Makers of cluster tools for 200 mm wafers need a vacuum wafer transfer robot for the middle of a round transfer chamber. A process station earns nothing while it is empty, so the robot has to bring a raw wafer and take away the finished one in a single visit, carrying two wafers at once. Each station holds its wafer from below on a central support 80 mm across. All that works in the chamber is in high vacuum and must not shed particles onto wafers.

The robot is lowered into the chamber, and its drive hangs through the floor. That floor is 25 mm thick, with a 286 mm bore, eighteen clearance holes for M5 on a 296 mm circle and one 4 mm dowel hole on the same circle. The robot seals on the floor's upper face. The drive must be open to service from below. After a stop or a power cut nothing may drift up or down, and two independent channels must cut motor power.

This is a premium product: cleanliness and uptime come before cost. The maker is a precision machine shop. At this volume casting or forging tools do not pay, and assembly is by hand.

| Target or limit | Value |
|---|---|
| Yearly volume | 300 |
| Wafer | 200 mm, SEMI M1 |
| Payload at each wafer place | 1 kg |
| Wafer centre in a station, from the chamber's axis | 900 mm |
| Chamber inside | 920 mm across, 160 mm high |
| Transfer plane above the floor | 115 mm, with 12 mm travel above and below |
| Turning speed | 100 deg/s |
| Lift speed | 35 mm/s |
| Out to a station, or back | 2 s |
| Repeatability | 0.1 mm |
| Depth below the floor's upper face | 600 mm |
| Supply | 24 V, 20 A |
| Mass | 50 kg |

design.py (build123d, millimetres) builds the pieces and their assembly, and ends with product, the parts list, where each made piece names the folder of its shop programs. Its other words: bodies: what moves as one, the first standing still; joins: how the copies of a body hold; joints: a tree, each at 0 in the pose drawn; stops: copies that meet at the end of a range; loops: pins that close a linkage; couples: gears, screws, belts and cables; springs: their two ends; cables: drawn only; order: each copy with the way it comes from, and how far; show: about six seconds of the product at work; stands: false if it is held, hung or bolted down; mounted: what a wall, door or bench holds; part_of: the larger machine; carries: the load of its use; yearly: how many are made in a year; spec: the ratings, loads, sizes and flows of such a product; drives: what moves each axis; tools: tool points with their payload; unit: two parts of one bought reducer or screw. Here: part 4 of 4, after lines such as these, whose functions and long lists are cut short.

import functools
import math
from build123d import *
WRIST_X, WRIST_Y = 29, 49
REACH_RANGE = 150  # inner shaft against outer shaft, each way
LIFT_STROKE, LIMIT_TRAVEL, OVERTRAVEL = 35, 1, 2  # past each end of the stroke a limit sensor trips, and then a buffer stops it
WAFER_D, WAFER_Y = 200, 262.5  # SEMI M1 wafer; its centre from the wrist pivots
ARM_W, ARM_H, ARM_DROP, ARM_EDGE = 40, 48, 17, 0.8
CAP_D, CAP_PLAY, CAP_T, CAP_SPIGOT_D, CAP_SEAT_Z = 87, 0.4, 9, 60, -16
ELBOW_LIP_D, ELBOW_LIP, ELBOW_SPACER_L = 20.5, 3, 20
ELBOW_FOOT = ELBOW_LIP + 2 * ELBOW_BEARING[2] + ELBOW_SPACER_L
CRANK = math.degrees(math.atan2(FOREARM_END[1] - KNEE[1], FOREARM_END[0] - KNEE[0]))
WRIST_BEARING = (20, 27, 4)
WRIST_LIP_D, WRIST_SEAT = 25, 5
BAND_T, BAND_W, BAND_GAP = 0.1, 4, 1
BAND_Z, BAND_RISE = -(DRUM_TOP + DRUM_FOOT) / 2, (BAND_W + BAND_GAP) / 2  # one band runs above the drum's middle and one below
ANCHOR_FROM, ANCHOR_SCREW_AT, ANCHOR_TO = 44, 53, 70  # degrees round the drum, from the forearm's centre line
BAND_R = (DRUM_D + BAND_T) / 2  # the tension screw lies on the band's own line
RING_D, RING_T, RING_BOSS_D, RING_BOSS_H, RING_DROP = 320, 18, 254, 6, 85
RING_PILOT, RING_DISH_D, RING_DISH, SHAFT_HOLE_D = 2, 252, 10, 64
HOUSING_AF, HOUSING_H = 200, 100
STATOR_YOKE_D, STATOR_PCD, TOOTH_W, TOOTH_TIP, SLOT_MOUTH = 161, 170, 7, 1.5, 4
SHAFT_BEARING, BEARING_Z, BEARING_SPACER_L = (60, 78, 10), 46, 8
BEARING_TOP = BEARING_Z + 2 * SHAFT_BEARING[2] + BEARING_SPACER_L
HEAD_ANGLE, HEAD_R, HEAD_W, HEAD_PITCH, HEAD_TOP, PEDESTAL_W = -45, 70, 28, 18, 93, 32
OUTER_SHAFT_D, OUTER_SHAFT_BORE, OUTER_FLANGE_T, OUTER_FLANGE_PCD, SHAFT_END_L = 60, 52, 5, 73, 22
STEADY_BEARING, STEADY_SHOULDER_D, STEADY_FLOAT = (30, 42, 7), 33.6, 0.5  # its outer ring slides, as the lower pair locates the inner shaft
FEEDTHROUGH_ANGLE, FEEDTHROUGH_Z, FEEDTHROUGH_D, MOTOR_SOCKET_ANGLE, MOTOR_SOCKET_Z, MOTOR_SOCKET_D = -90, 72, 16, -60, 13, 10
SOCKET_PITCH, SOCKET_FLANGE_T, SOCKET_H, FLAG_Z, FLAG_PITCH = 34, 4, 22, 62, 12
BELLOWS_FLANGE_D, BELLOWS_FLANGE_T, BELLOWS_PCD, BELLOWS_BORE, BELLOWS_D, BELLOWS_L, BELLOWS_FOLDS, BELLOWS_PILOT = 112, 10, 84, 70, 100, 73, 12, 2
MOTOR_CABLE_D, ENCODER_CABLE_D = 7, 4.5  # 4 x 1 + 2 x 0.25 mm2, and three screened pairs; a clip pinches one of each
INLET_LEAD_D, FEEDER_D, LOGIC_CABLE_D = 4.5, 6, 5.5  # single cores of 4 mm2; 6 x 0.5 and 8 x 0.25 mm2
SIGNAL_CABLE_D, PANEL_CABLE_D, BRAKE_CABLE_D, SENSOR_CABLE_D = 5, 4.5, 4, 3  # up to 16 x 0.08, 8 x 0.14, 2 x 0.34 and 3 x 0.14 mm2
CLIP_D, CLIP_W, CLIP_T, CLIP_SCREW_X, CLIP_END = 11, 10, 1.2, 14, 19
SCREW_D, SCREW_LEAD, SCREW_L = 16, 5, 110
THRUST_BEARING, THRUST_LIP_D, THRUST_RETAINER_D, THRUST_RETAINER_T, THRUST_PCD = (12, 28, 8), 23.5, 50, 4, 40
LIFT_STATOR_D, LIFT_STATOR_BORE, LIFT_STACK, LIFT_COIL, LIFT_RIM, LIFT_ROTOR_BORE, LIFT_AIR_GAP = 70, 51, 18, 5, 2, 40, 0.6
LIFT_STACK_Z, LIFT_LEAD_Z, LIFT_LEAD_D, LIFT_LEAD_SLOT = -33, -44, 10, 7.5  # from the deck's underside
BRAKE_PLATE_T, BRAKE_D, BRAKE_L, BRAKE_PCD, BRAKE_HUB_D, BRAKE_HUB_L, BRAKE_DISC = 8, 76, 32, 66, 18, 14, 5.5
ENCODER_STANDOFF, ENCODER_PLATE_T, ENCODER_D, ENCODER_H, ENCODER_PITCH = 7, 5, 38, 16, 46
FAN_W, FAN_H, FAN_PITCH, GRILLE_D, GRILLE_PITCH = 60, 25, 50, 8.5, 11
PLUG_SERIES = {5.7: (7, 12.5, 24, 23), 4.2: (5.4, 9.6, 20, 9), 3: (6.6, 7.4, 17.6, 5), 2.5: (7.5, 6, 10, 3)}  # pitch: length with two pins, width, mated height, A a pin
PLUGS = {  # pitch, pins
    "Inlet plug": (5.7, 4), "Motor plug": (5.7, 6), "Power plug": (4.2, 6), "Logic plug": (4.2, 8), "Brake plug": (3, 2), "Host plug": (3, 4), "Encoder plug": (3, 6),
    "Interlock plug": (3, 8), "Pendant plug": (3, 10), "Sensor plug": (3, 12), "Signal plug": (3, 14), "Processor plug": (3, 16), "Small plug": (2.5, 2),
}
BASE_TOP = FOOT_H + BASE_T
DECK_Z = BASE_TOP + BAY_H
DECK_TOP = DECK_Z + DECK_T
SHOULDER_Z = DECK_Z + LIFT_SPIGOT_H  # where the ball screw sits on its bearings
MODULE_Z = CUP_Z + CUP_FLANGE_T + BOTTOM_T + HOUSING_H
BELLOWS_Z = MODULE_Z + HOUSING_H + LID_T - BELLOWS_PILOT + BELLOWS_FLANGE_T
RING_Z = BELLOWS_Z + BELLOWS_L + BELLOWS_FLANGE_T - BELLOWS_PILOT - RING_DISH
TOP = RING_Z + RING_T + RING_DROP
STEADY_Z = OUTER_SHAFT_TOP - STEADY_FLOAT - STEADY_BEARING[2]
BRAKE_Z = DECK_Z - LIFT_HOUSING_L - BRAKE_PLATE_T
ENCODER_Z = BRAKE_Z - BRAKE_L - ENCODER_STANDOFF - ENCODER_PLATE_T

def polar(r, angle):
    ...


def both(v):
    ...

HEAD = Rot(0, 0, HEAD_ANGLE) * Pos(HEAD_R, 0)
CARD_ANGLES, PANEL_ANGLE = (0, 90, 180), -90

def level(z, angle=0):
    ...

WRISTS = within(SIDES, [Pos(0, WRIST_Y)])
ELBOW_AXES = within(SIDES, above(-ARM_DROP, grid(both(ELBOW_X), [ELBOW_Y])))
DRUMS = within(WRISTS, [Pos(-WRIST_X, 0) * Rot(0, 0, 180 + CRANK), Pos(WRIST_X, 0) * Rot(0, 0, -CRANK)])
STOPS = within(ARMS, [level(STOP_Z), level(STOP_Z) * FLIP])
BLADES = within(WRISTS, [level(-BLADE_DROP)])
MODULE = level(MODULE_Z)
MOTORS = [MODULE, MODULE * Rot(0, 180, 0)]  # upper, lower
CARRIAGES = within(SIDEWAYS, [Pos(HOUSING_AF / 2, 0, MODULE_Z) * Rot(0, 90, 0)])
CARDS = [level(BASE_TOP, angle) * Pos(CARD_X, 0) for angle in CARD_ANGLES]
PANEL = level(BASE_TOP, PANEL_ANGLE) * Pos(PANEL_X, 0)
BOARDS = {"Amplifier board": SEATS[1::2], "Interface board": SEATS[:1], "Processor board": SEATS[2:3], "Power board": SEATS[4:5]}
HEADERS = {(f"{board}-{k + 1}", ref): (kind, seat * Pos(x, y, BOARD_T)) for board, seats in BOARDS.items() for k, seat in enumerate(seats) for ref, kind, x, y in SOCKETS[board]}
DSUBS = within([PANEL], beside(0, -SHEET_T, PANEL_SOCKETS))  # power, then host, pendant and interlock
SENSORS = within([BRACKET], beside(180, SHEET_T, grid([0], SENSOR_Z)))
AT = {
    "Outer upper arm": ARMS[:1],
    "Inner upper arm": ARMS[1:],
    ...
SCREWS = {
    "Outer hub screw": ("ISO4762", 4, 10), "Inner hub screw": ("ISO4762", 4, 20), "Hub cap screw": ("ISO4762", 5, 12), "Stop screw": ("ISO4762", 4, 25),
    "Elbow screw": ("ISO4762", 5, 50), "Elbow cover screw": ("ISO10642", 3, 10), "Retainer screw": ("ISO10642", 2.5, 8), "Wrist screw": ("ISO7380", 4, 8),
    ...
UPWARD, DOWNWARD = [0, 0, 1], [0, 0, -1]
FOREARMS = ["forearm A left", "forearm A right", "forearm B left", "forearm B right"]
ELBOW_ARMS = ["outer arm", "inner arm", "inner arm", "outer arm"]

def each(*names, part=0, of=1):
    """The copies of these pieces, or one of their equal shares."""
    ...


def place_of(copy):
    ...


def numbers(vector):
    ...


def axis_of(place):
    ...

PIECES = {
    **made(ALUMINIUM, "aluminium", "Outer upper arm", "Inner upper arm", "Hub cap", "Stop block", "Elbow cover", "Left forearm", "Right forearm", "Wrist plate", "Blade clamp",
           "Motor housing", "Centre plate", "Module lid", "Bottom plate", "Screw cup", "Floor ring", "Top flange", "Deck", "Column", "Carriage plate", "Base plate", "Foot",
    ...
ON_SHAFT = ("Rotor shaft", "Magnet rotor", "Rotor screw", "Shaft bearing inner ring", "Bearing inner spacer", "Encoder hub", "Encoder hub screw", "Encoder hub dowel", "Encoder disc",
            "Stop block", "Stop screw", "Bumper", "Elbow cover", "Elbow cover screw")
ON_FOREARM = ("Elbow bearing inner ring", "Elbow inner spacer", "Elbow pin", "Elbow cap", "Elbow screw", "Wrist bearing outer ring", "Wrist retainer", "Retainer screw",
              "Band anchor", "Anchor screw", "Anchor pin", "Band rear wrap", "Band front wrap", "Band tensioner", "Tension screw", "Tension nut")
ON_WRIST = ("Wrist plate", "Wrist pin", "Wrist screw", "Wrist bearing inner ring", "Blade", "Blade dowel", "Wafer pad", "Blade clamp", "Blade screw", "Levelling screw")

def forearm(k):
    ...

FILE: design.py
def elbow_rings(arm):
    return [copy for k in range(4) if ELBOW_ARMS[k] == arm for copy in each("Elbow bearing outer ring", "Elbow outer spacer", part=k, of=4)]


BODIES = {
    "frame": each("Floor ring"),
    "lift screw": each("Ball screw", "Thrust bearing inner ring", "Lift rotor hub", "Lift rotor", "Lock nut", "Brake key", "Brake disc", "Lift encoder disc"),
    "module": each("Motor housing", "Housing dowel", "Housing screw", "Stator", "Stator coils", "Stator screw", "Shaft bearing outer ring", "Bearing outer spacer", "Isolation sleeve",
                   "Sleeve screw", "Bearing clamp ring", "Clamp ring screw", "Sleeve foot seal", "Sleeve flange seal", "Centre plate", "Encoder head", "Encoder head screw", "Feedthrough", "Feedthrough seal", "Motor socket",
                   "Socket screw", "Lid seal", "Module lid", "Lid screw", "Bottom plate", "Cup seal", "Screw cup", "Cup screw", "Lift flag", "Flag screw", "Carriage plate",
                   "Carriage screw", "Guide block", "Block screw", "Ball nut", "Ball nut screw") + each("Bellows flange", "Bellows seal", "Bellows screw", of=2),
    "outer arm": each("Outer shaft", "Outer shaft screw", "Outer shaft dowel", "Steady bearing outer ring", "Outer hub dowel", "Outer upper arm", "Outer hub screw") + each(*ON_SHAFT, of=2) + elbow_rings("outer arm"),
    "inner arm": each("Inner shaft", "Inner shaft screw", "Inner shaft dowel", "Steady bearing inner ring", "Steady spacer", "Inner hub dowel", "Hub cap", "Inner hub screw", "Hub cap screw", "Hub cap dowel", "Inner upper arm")
    + each(*ON_SHAFT, part=1, of=2) + elbow_rings("inner arm"),
    **{body: [forearm(k), *each(*ON_FOREARM, part=k, of=4)] for k, body in enumerate(FOREARMS)},
    **{f"wrist {side}": each(*ON_WRIST, part=k, of=2) for k, side in enumerate("AB")},
}
PLUG_COPIES = {key: f"{kind}-{[other for other, (same, _) in HEADERS.items() if same == kind].index(key) + 1}" for key, (kind, _) in HEADERS.items()}
FRAMES = each("Card frame", "Connector panel")
JOINS = [
    *[[pad, f"Blade-{k // 3 + 1}", "snap"] for k, pad in enumerate(each("Wafer pad"))],
    # The cord is squeezed by 17 % between the two walls of its open groove, with no screw
    *[[cord, block, "clamp"] for cord, block in zip(each("Bumper"), each("Stop block"))],
    *[[dowel, housing, "press"] for dowel, housing in zip(each("Housing dowel"), each("Motor housing"))],
    ["Outer hub dowel-1", "Outer shaft-1", "press"],
    *[[dowel, "Inner shaft-1", "press"] for dowel in each("Inner hub dowel")],
    *[[dowel, "Inner upper arm-1", "press"] for dowel in each("Hub cap dowel")],
    *[[dowel, shaft, "press"] for dowel, shaft in zip(each("Encoder hub dowel"), each("Rotor shaft"))],
    ["Outer shaft dowel-1", "Encoder hub-1", "press"],
    ["Inner shaft dowel-1", "Rotor shaft-2", "press"],
    ["Floor ring dowel-1", "Floor ring-1", "press"],
    ["Chamber seal-1", "Floor ring-1", "press"],
    *[[dowel, f"Wrist plate-{k // 2 + 1}", "press"] for k, dowel in enumerate(each("Blade dowel"))],
    *[[pin, forearm(k), "press"] for k, pin in enumerate(each("Anchor pin"))],
    *[[wrap, mount, "weld"] for wrap, mount in zip(each("Band rear wrap", "Band front wrap"), each("Band anchor", "Band tensioner"))],
    *[[disc, hub, "glue"] for disc, hub in zip(each("Encoder disc"), each("Encoder hub"))],
    ["Lift stator-1", "Lift housing-1", "glue"],
    ["Lift rotor-1", "Lift rotor hub-1", "glue"],
    ["Grommet-1", "Lift housing-1", "press"],
    ["Lift encoder disc-1", "Ball screw-1", "press"],
    *[[nut, FRAMES[k // 2], "press"] for k, nut in enumerate(each("Clinch nut"))],
    *[[standoff, FRAMES[k // 8], "press"] for k, standoff in enumerate(each("Board standoff"))],
    *[[nut, "Sensor bracket-1", "press"] for nut in each("Sensor nut")],
    # Only the header is soldered; the plug that latches into it is drawn as one with it
    *[[plug, board, "solder"] for (board, _), plug in PLUG_COPIES.items()],
]


def hinge(name, on, moves, place, **more):
    return {"name": name, "type": "hinge", "on": on, "moves": moves, "at": numbers(place.position), "axis": UPWARD, **more}


ELBOW_MIDDLE, WRIST_MIDDLE = level(-(ELBOW_LIP + ELBOW_FOOT) / 2), level(-WRIST_SEAT - WRIST_BEARING[2])
JOINTS = [
    {"name": "lift", "type": "slide", "on": "frame", "moves": "module", "at": [0, 0, MODULE_Z], "axis": UPWARD, "range": [-OVERTRAVEL, LIFT_STROKE + OVERTRAVEL]},
    hinge("lift screw", "frame", "lift screw", level(SHOULDER_Z - THRUST_BEARING[2])),
    hinge("swing", "module", "outer arm", MODULE * level((BEARING_Z + BEARING_TOP) / 2)),
    hinge("reach", "outer arm", "inner arm", MODULE * level(STEADY_Z + STEADY_BEARING[2] / 2), range=list(both(REACH_RANGE))),
    *[joint for k, side in ((0, "A"), (2, "B")) for joint in (
        hinge(f"elbow {side}", ELBOW_ARMS[k], FOREARMS[k], ELBOW_AXES[k] * ELBOW_MIDDLE),
        hinge(f"wrist {side} left", FOREARMS[k], f"wrist {side}", DRUMS[k] * WRIST_MIDDLE),
        hinge(f"wrist {side} right", f"wrist {side}", FOREARMS[k + 1], DRUMS[k + 1] * WRIST_MIDDLE))],
]


# ---------------------------------------------------------------- cables
def cable(d, finish, corners, moving=0):
    """Straight runs between corners, joined by bends of a little over three diameters. The first corners ride on the module."""
    corners = [Vector(corner) for corner in corners]
    runs = [(b - a).normalized() for a, b in zip(corners, corners[1:])]
    points = [(0, corners[0], runs[0])]
    for k, (corner, before, after) in enumerate(zip(corners[1:], runs, runs[1:]), 1):
        back = max(3.3 * d * math.tan(math.radians(before.get_angle(after)) / 2), d)
        points += [(k, corner - before * back, before), (k, corner + after * back, after)]
    points.append((len(runs), corners[-1], runs[-1]))
    return {"d": d, "finish": finish, "through": [["module" if k < moving else "frame", numbers(point), numbers(run)] for k, point, run in points]}


def at(r, angle, z):
    return Vector(*polar(r, angle), z)


def bearing_of(point):
    """Its angle round the centre axis, from -90 degrees at the connector panel up to 270."""
    return (math.degrees(math.atan2(point.Y, point.X)) - PANEL_ANGLE) % 360 + PANEL_ANGLE


def out_of(board, ref, r):
    """From a board's plug straight out to the lane of radius r."""
    kind, place = HEADERS[board, ref]
    top, normal = (place * level(PLUG_SERIES[PLUGS[kind][0]][2])).position, Plane(place).z_dir
    across = Vector(top.X, top.Y).cross(normal).length
    return [top, top + normal * (math.sqrt(r * r - across * across) - top.dot(normal))]


def lane(start, board, ref, r):
    """The corners from start, round the outside of the boards, into a plug."""
    a, end = start[-1], out_of(board, ref, r)[::-1]
    first, last, inner = bearing_of(a), bearing_of(end[0]), math.hypot(a.X, a.Y)
    steps = max(round(abs(last - first) / 18), 1)
    return [*start, *(at(inner + (r - inner) * k / steps, first + (last - first) * k / steps, a.Z + (end[0].Z - a.Z) * k / steps) for k in range(1, steps)), *end]


def link(d, finish, source, target, r, end_r=None):
    return cable(d, finish, lane(out_of(*source, r), *target, end_r or r))


def from_panel(k, r, rise=0, inward=22):
    start, side = (DSUBS[k] * level(-12)).position + Vector(0, 0, rise), 1 if k else -1
    return [start, start + Vector(0, inward, 0), at(r, PANEL_ANGLE + 46 * side, start.Z)]


def from_lift(start, r):
    return [start, Vector(start.X, -78, start.Z), at(r, -42, start.Z)]


def plug_exit(socket, k):
    """Where the cable leaves an elbow plug on the module, and its heading."""
    plug = AT[socket][k] * Pos(0, 12, SOCKET_H - 5)
    return plug.position, Plane(plug).y_dir


def through_clip(k, across, drop):
    middle = (AT["Cable clip"][k] * Pos(across, 0, CLIP_D / 2 + CLIP_T)).position
    return [Vector(middle.X, middle.Y, z) for z in (DECK_TOP + 14, DECK_Z - drop)]


def motor_loop(k):
    """A service loop that bows toward the panel, passes the deck's clip, and ends under its amplifier's plug."""
    start, heading = plug_exit("Motor socket", k)
    turn = start + heading * 24
    bow = at(118, PANEL_ANGLE + (12, -12)[k], (turn.Z + DECK_TOP) / 2 - 22)
    clip, plug = through_clip(k, -ENCODER_CABLE_D / 2, 77), out_of((SWING_AMP, REACH_AMP)[k], "J2", 135)[-1]
    return [start, turn, turn - Vector(0, 0, 38), bow, *clip, Vector(plug.X, plug.Y, clip[-1].Z)]


def encoder_loop(k):
    """A service loop that bows toward the column, and ends in the same clip."""
    start, heading = plug_exit("Feedthrough", k)
    bow = [at(131, PANEL_ANGLE + (66, -66)[k], z) for z in (start.Z - 6, DECK_TOP + 36)]
    return [start, start + heading * 48, *bow, *through_clip(k, MOTOR_CABLE_D / 2, 20)]


def encoder_lead(k):
    """Inside the vacuum, from the read head to the feedthrough."""
    head, inside = HEAD * Pos(0, -HEAD_W / 2, HEAD_TOP - 6), Vector(0, SOCKET_H - HOUSING_AF / 2, FEEDTHROUGH_Z)
    corners = [head.position, (head * Pos(0, -10)).position, at(64, -72, FEEDTHROUGH_Z), Vector(0, -62, FEEDTHROUGH_Z), inside]
    return cable(SENSOR_CABLE_D, "white plastic", [(MOTORS[k] * Pos(corner)).position for corner in corners], moving=5)


def stator_lead(k):
    ends = [at(r, MOTOR_SOCKET_ANGLE, MOTOR_SOCKET_Z) for r in (STATOR_YOKE_D / 2 - 1, HOUSING_AF / 2 - 6)]
    return cable(FEEDER_D, "red plastic", [(MOTORS[k] * Pos(end)).position for end in ends], moving=2)


def band(k):
    """The length of a band that winds from one drum on to the other as the blade goes out."""
    wrist, side = WRISTS[k // 2], (1, -1)[k % 2]
    rear, front, middle = FOREARMS[k], FOREARMS[k ^ 1], "wrist " + "AB"[k // 2]

    def point(body, drum, angle):
        x, y = polar(BAND_R, angle)
        place = wrist * Pos(side * drum * (WRIST_X - x), drum * y, BAND_Z + side * BAND_RISE)
        x, y = polar(1, angle)
        return [body, numbers(place.position), numbers((place * Pos(side * y, x)).position - place.position)]

    return {"d": BAND_T, "finish": "stainless steel", "through": [point(rear, -1, 180 - CRANK - ANCHOR_TO), point(middle, -1, 20), point(middle, 1, 20), point(front, 1, 70)]}


SWING_AMP, LIFT_AMP, REACH_AMP = each("Amplifier board")
POWER, PROCESSOR, INTERFACE = each("Power board", "Processor board", "Interface board")
# Supply: 24 V DC, 20 A at most, from the cluster tool through the power inlet to the power board (J1, 2 x 23 A) and its fuse.
#   Motor rail, 24 V: precharged through 50 ohm, then through relay K1 and a 10 A fuse each to J2, J3, J4 and on to J1 of the three amplifiers (2 x 9 A).
#   Swing and reach motors: 4 A for 6 N m, 12 A for 18. Lift motor: 8.2 A for 1400 N, 12 A for 2000. An amplifier and a motor cable bear 10 A, and 12 A
#   for a few seconds; the motor plugs bear 23 A a pin. At these low speeds an amplifier draws 9 A at most from the rail.
#   Logic rail, 24 V 2 A: power board J5 to interface board J1, and from its J2 to the processor board, which makes 5 V and 3.3 V.
#   Each amplifier's J2 feeds one motor and reads that stator's thermistor, its J3 reads that axis' absolute encoder,
#   and its J4 takes PWM and 5 V from the processor board (J1 swing, J2 lift, J3 reach). Commutation and the whole pose are known at power-up
#   without a move, so the arm can first draw in; the home sensor only checks the lift.
#   Interface board: J3 host, J4 pendant, J5 interlocks and stop loops, J6 the three lift sensors, J7 brake (0.6 A), J8 fan.
#   Stop: the buttons of the tool and the pendant open two loops. The processor brakes the arm by its motors, and 0.3 to 1.2 s later K2 and K3 drop whatever
#   it does. K2 opens K1 and cuts the precharge. K3 takes the supply from the gate drivers and lets each amplifier's K4 short its motor, as a loss of 24 V does too.
#   Either closes the lift's brake. The processor reads both loops, and the rail and the gate drivers' supply together, so it finds a stuck contact,
#   and it arms again only on a reset. With no pendant, a plug bridges that socket.
CABLES = [
    *[cable(INLET_LEAD_D, colour, lane(from_panel(0, r, rise), POWER, "J1", r)) for colour, rise, r in (("red rubber", 3, 136), ("black rubber", -3, 132))],
    link(FEEDER_D, "red rubber", (POWER, "J2"), (SWING_AMP, "J1"), 136),
    link(FEEDER_D, "red rubber", (POWER, "J3"), (LIFT_AMP, "J1"), 131, 136),
    link(FEEDER_D, "red rubber", (POWER, "J4"), (REACH_AMP, "J1"), 126),
    link(LOGIC_CABLE_D, "grey plastic", (POWER, "J5"), (INTERFACE, "J1"), 134),
    link(SIGNAL_CABLE_D, "grey plastic", (PROCESSOR, "J1"), (SWING_AMP, "J4"), 129, 124),
    link(SIGNAL_CABLE_D, "grey plastic", (PROCESSOR, "J2"), (LIFT_AMP, "J4"), 119),
    link(SIGNAL_CABLE_D, "grey plastic", (PROCESSOR, "J3"), (REACH_AMP, "J4"), 128),
    link(SIGNAL_CABLE_D, "grey plastic", (PROCESSOR, "J4"), (INTERFACE, "J2"), 127),
    *[cable(PANEL_CABLE_D, "grey plastic", lane(from_panel(k, r, inward=inward), INTERFACE, ref, r)) for k, ref, r, inward in ((2, "J3", 128, 22), (3, "J4", 133, 22), (1, "J5", 125, 32))],
    cable(MOTOR_CABLE_D, "black rubber", lane(from_lift(at(LIFT_STATOR_BORE / 2 + 4, -90, DECK_Z + LIFT_LEAD_Z), 114), LIFT_AMP, "J2", 136)),
    cable(ENCODER_CABLE_D, "grey plastic", lane(from_lift(at(ENCODER_D / 2 + 5, -90, ENCODER_Z - ENCODER_H / 2), 116), LIFT_AMP, "J3", 124)),
    cable(BRAKE_CABLE_D, "black rubber", lane(from_lift(at(BRAKE_D / 2, -90, BRAKE_Z - BRAKE_L + 8), 128), INTERFACE, "J7", 128)),
    *[cable(1.5, colour, lane(from_lift(at(FAN_W / 2, -90, BASE_TOP + FAN_H - drop), r), INTERFACE, "J8", r)) for colour, drop, r in (("red plastic", 3, 116), ("black plastic", 5, 114))],
    *[cable(SENSOR_CABLE_D, "grey plastic", lane([start, start + Vector(18 + 5 * k, 0, 0), at(114 + 4 * k, 50, start.Z - 12), at(114 + 4 * k, 50, DECK_Z - 40)], INTERFACE, "J6", 118 + 2 * k))
      for k, start in enumerate((place * Pos(0, 6.3, 10)).position for place in SENSORS)],
    *[cable(MOTOR_CABLE_D, "black rubber", lane(motor_loop(k), amp, "J2", 135), moving=3) for k, amp in enumerate((SWING_AMP, REACH_AMP))],
    *[cable(ENCODER_CABLE_D, "grey plastic", lane(encoder_loop(k), amp, "J3", 133), moving=2) for k, amp in enumerate((SWING_AMP, REACH_AMP))],
    *[lead(k) for lead in (encoder_lead, stator_lead) for k in range(2)],
    *[band(k) for k in range(4)],
]


# ---------------------------------------------------------------- order of assembly
def put(copies, way, travel):
    return [{"put": [copies] if isinstance(copies, str) else copies, "from": way, "travel": travel}]


def in_turn(copies, way, travel):
    return [step for copy in copies for step in put(copy, way, travel)]


def screwed(copies, travel=None):
    """Each comes in along its own axis; those that point one way share a step."""
    ways = {}
    for copy in copies:
        ways.setdefault(tuple(axis_of(place_of(copy))), []).append(copy)
    return [step for way, same in ways.items() for step in put(same, list(way), travel or SCREWS[same[0].rpartition("-")[0]][2] + 12)]


def group(name, steps):
    return [{"group": name, "steps": steps}]


def sealed(copy, seal, way, travel):
    """The O-ring is stretched on first, and goes in with its piece."""
    return [*group(copy.lower(), [*put(copy, way, travel), *put(seal, [-v + 0.0 for v in way], travel)]), *put("@" + copy.lower(), way, travel)]


def rings(name, number):
    return [f"{name} bearing outer ring-{number}", f"{name} bearing inner ring-{number}"]


def motor_steps(k):
    """One housing with all that is in it."""
    out, back = (UPWARD, DOWNWARD) if k == 0 else (DOWNWARD, UPWARD)
    own = functools.partial(each, part=k, of=2)
    return group(f"motor {k + 1}", [
        *put(own("Motor housing"), out, 120), *put(own("Housing dowel"), back, 20),
        *put(rings("Shaft", 2 * k + 2), back, 90), *put(own("Bearing outer spacer", "Bearing inner spacer"), back, 80), *put(rings("Shaft", 2 * k + 1), back, 70),
        *put(own("Stator", "Stator coils"), back, 60), *screwed(own("Stator screw"), 50),
        *group(f"sleeve {k + 1}", [*put(own("Isolation sleeve"), back, 60), *put(own("Sleeve foot seal"), out, 10), *put(own("Sleeve flange seal"), back, 10)]),
        *put(f"@sleeve {k + 1}", back, 60), *screwed(own("Sleeve screw"), 60), *put(own("Bearing clamp ring"), back, 60), *screwed(own("Clamp ring screw"), 60),
        *group(f"rotor {k + 1}", [*put(own("Rotor shaft"), back, 80), *put(own("Encoder hub dowel"), out, 20), *put(own("Magnet rotor"), out, 80), *screwed(own("Rotor screw"))]),
        *put(f"@rotor {k + 1}", back, 90),
        *put(own("Encoder hub"), out, 40), *screwed(own("Encoder hub screw"), 40), *put(own("Encoder disc"), out, 30), *put(own("Encoder head"), out, 30), *screwed(own("Encoder head screw"), 40),
        *sealed(*own("Feedthrough", "Feedthrough seal"), axis_of(AT["Feedthrough"][k]), 40), *screwed(own("Motor socket"), 40), *screwed(own("Socket screw"))])


def guide_steps(k):
    own, out = functools.partial(each, part=k, of=2), axis_of(CARRIAGES[k])
    return [*group(f"guide {k + 1}", [*put(own("Carriage plate"), out, 20), *put(own("Guide rail", "Guide block"), out, 30), *screwed(own("Block screw"))]),
            *put(f"@guide {k + 1}", out, 50), *screwed(own("Carriage screw"))]


def card_steps(k):
    own, out = functools.partial(each, part=k, of=3), numbers(Plane((CARDS + [PANEL])[k]).x_dir)
    steps = [*put(FRAMES[k], out, 30), *screwed(each("Clinch nut", part=k, of=4), 10)]
    if k == 3:
        return group("card 4", [*steps, *put(each("Power socket", "Signal socket"), [-v for v in out], 30), *screwed(each("Jack post"), 15)])
    steps += put(own("Board standoff"), out, 15)
    for board in (copy for copy in each(*BOARDS) if axis_of(place_of(copy)) == out):
        steps += [*group(board.lower(), [*put(board, out, 10), *put([plug for (on, _), plug in PLUG_COPIES.items() if on == board], out, 25)]), *put("@" + board.lower(), out, 30)]
    return group(f"card {k + 1}", [*steps, *screwed(own("Board screw"))])


def upper_arm_steps(k):
    own, arm = functools.partial(each, part=k, of=2), ("outer arm", "inner arm")[k]
    steps = put(f"{arm.split()[0].title()} upper arm-1", UPWARD, 60)
    for n in (2 * k, 2 * k + 1):
        out = numbers(Plane(STOPS[n]).y_dir)
        steps += [*put(f"Stop block-{n + 1}", out, 40), *screwed(each("Stop screw", part=n, of=4), 50), *put(f"Bumper-{n + 1}", out, 15)]
    for n in (n for n in range(4) if ELBOW_ARMS[n] == arm):
        steps += [*put(rings("Elbow", 2 * n + 1), DOWNWARD, 60), *put(each("Elbow outer spacer", "Elbow inner spacer", part=n, of=4), DOWNWARD, 60),
                  *put(rings("Elbow", 2 * n + 2), DOWNWARD, 30), *put(f"Elbow pin-{n + 1}", UPWARD, 50)]
    return group(arm, steps)


def forearm_steps(k):
    own = functools.partial(each, part=k, of=4)
    return group(FOREARMS[k], [
        *put(forearm(k), UPWARD, 30), *put(rings("Wrist", 2 * k + 1), DOWNWARD, 20), *put(rings("Wrist", 2 * k + 2), DOWNWARD, 20), *put(own("Wrist retainer"), DOWNWARD, 10), *screwed(own("Retainer screw"))])


def band_steps(k):
    """Band, anchor and tensioner are laser-welded in a jig, go up between the drums as one, and are drawn to 100 N."""
    rear, front = functools.partial(each, part=k, of=4), functools.partial(each, part=k ^ 1, of=4)
    return [*group(f"band {k + 1}", [*put(rear("Band rear wrap") + front("Band front wrap"), UPWARD, 10), *in_turn(rear("Band anchor") + front("Band tensioner"), UPWARD, 15)]),
            *put(f"@band {k + 1}", DOWNWARD, 20), *screwed(rear("Anchor pin"), 15), *screwed(rear("Anchor screw")),
            *put(front("Tension nut"), DOWNWARD, 20), *screwed(front("Tension screw"))]


def wrist_steps(k):
    own, side = functools.partial(each, part=k, of=2), "AB"[k]
    return [*forearm_steps(2 * k), *forearm_steps(2 * k + 1), *group(f"wrist {side}", [
        *put(own("Wrist plate"), UPWARD, 20), *put(own("Blade dowel"), DOWNWARD, 15), *in_turn(["@" + name for name in FOREARMS[2 * k:2 * k + 2]], DOWNWARD, 30),
        *put(own("Wrist pin"), DOWNWARD, 20), *screwed(own("Wrist screw")), *band_steps(2 * k), *band_steps(2 * k + 1)]),
        *put(f"@wrist {side}", UPWARD, 30)]


def blade_steps(k):
    """Blade and clamp go up on the dowels together."""
    own = functools.partial(each, part=k, of=2)
    return [*group(f"blade {k + 1}", [*put(own("Blade"), UPWARD, 10), *put(own("Wafer pad"), UPWARD, 10), *put(own("Blade clamp"), DOWNWARD, 10)]),
            *put(f"@blade {k + 1}", DOWNWARD, 15), *screwed(own("Blade screw", "Levelling screw"))]


ORDER = [
    *motor_steps(1), *put("@motor 2", UPWARD, 120),
    *put("Inner shaft dowel-1", UPWARD, 30), *put("Inner shaft-1", UPWARD, 40), *screwed(each("Inner shaft screw")), *put("Centre plate-1", UPWARD, 300),
    *motor_steps(0), *put("@motor 1", UPWARD, 300), *screwed(each("Housing screw")),
    *put("Outer shaft dowel-1", UPWARD, 30), *put("Outer shaft-1", UPWARD, 200), *screwed(each("Outer shaft screw")), *put(rings("Steady", 1), UPWARD, 40), *put(each("Outer hub dowel", "Inner hub dowel"), UPWARD, 30),
    *group("bellows", [*put(each("Bellows flange", "Bellows"), UPWARD, 30), *put("Bellows seal-1", DOWNWARD, 10), *put("Bellows seal-2", UPWARD, 10)]),
    *group("lid", [*put("Module lid-1", UPWARD, 20), *put("@bellows", UPWARD, 30), *screwed(each("Bellows screw", of=2)), *put("Lid seal-1", DOWNWARD, 10)]),
    *put("@lid", UPWARD, 190), *screwed(each("Lid screw", of=2)),
    *sealed("Bottom plate-1", "Lid seal-2", DOWNWARD, 30), *screwed(each("Lid screw", part=1, of=2)),
    *sealed("Screw cup-1", "Cup seal-1", DOWNWARD, 90), *screwed(each("Cup screw")),
    *put(each("Ball screw", "Ball nut"), DOWNWARD, 100), *screwed(each("Ball nut screw")),
    *guide_steps(0), *guide_steps(1), *put("Lift flag-1", [0, 1, 0], 30), *screwed(each("Flag screw")),
    *group("lift housing", [*put("Lift housing-1", DOWNWARD, 70), *put(rings("Thrust", 1), UPWARD, 30), *put(rings("Thrust", 2), UPWARD, 20), *put("Thrust retainer-1", UPWARD, 10),
                            *screwed(each("Thrust retainer screw")), *put("Lift stator-1", DOWNWARD, 60), *screwed(each("Grommet"), 20)]),
    *group("deck", [*put("Deck-1", UPWARD, 20), *put("@lift housing", DOWNWARD, 40), *screwed(each("Lift housing screw")),
                    *put(each("Buffer", of=2), UPWARD, 20), *screwed(each("Cable clip"), 30), *screwed(each("Clip screw"))]),
    *put("@deck", DOWNWARD, 150),
    *group("lift rotor", [*put("Lift rotor hub-1", UPWARD, 30), *put("Lift rotor-1", DOWNWARD, 30)]), *put("@lift rotor", DOWNWARD, 160), *put("Lock nut-1", DOWNWARD, 130),
    *put("Brake plate-1", DOWNWARD, 120), *screwed(each("Brake plate screw")), *put("Brake key-1", [1, 0, 0], 8), *put(each("Brake", "Brake disc"), DOWNWARD, 110),
    *put(each("Encoder standoff"), DOWNWARD, 70), *put("Encoder plate-1", DOWNWARD, 70), *screwed(each("Brake screw")),
    *put(each("Lift encoder", "Lift encoder disc"), DOWNWARD, 60), *screwed(each("Lift encoder screw")),
    *[step for k in range(4) for step in card_steps(k) + put(f"@card {k + 1}", DOWNWARD, 170)], *screwed(each("Card frame screw")),
    *[step for k in range(2) for step in put(f"Column-{k + 1}", axis_of(CARRIAGES[k]), 30)], *screwed(each("Rail screw") + each("Column screw", of=2)),
    *group("sensors", [*put("Sensor bracket-1", UPWARD, 20), *screwed(each("Sensor nut"), 10), *put(each("Lift sensor"), [0, -1, 0], 20), *screwed(each("Sensor screw"))]), *put("@sensors", [0, 1, 0], 40), *screwed(each("Bracket screw")),
    *group("top flange", [*put("Top flange-1", UPWARD, 20), *put(each("Buffer", part=1, of=2), DOWNWARD, 20)]), *put("@top flange", UPWARD, 110), *screwed(each("Column screw", part=1, of=2)),
    *group("floor ring", [*put("Floor ring-1", UPWARD, 20), *put(each("Floor ring dowel", "Chamber seal"), DOWNWARD, 40)]),
    *put("@floor ring", UPWARD, 110), *screwed(each("Floor ring screw") + each("Bellows screw", part=1, of=2)),
    *group("base", [*put("Base plate-1", DOWNWARD, 20), *put("Fan-1", UPWARD, 30), *screwed(each("Fan screw"))]), *put("@base", DOWNWARD, 50), *screwed(each("Base screw")),
    *put(each("Foot"), DOWNWARD, 20), *screwed(each("Foot screw")),
    *[step for cover in each("Upper cover", "Lower cover") for step in put(cover, numbers(Plane(place_of(cover)).x_dir), 150)], *screwed(each("Cover screw")),
    *upper_arm_steps(0), *put("@outer arm", UPWARD, 50), *screwed(each("Outer hub screw")), *put("Steady spacer-1", UPWARD, 30),
    *upper_arm_steps(1), *group("capped arm", [*put("@inner arm", UPWARD, 60), *put(each("Hub cap dowel"), UPWARD, 30), *put("Hub cap-1", UPWARD, 30), *screwed(each("Hub cap screw"))]),
    *put("@capped arm", UPWARD, 60), *screwed(each("Inner hub screw")),
    *wrist_steps(0), *wrist_steps(1), *put(each("Elbow cap"), DOWNWARD, 30), *screwed(each("Elbow screw")),
    *put(each("Elbow cover"), DOWNWARD, 30), *screwed(each("Elbow cover screw")), *blade_steps(0), *blade_steps(1),
]

product = {
    "name": "Dual frog-leg vacuum wafer transfer robot",
    "yearly": 300,
    "part_of": "transfer chamber of a cluster tool",
    "stands": False,
    "mounted": ["Floor ring-1"],
    "pieces": PIECES,
    "bodies": BODIES,
    "joins": JOINS,
    "joints": JOINTS,
    "stops": [{"joint": "lift", "at": at, "between": ["Carriage plate-1", buffer]} for at, buffer in ((-OVERTRAVEL, "Buffer-2"), (LIFT_STROKE + OVERTRAVEL, "Buffer-4"))],
    "loops": [{"between": [FOREARMS[k], ELBOW_ARMS[k]], "at": numbers((ELBOW_AXES[k] * ELBOW_MIDDLE).position), "axis": UPWARD} for k in (1, 3)],
    "couples": [
        {"follows": "lift screw", "drive": "lift", "ratio": -360 / SCREW_LEAD, "between": ["Ball screw-1", "Ball nut-1"], "unit": True},
        *[{"follows": f"wrist {side} right", "drive": f"wrist {side} left", "ratio": 1, "cable": True} for side in "AB"],
    ],
    "springs": [{"copy": "Bellows-1", "from": ["module", [0, 0, BELLOWS_Z]], "to": ["frame", [0, 0, BELLOWS_Z + BELLOWS_L]]}],

    # Near the parked pose the linkage magnifies the wafer's acceleration, so the controller holds the reach to 100 deg/s within 20 deg of it.
    "drives": [
        {"joint": "lift", "by": ["Lift stator-1", "Lift rotor-1"], "rated": 1400, "peak": 2000, "speed": 35, "brake": True},
        {"joint": "swing", "by": ["Stator-1", "Magnet rotor-1"], "rated": 6, "peak": 18, "speed": 100},
        {"joint": "reach", "by": ["Stator-2", "Magnet rotor-2"], "rated": 6, "peak": 18, "speed": 200, "with": "swing"},
    ],
    "tools": [{"on": f"Blade-{k + 1}", "at": numbers((blade * Pos(0, WAFER_Y)).position), "payload_kg": 1} for k, blade in enumerate(BLADES)],
    "carries": [{"on": [blade], "newtons": 10} for blade in each("Blade")],
    "cables": CABLES,
    "order": ORDER,
    "show": [
        {"move": {"swing": -72, "reach": 144}, "seconds": 1.6},
        {"move": {"lift": LIFT_STROKE}, "seconds": 1},
        {"move": {"swing": 0, "reach": 0}, "seconds": 1.6},
        {"move": {"swing": 180}, "seconds": 1.8},
        {"move": {"swing": 252, "reach": -144}, "seconds": 1.6},
        {"move": {"lift": 0}, "seconds": 1},
        {"move": {"swing": 180, "reach": 0}, "seconds": 1.6},
    ],
    # The module is pumped down with the chamber, through the gap round the outer shaft and the bore of the inner one.
    "spec": {"grams": 38000, "volts": 24, "watts": 480, "flows": [
        {"of": "vacuum", "bar": 1, "in": [(SHAFT_HOLE_D + OUTER_SHAFT_D) / 4, 0, RING_Z + RING_T], "out": [0, 0, TOP - ARM_DROP - CAP_T], "bore": 1.5}]},
}
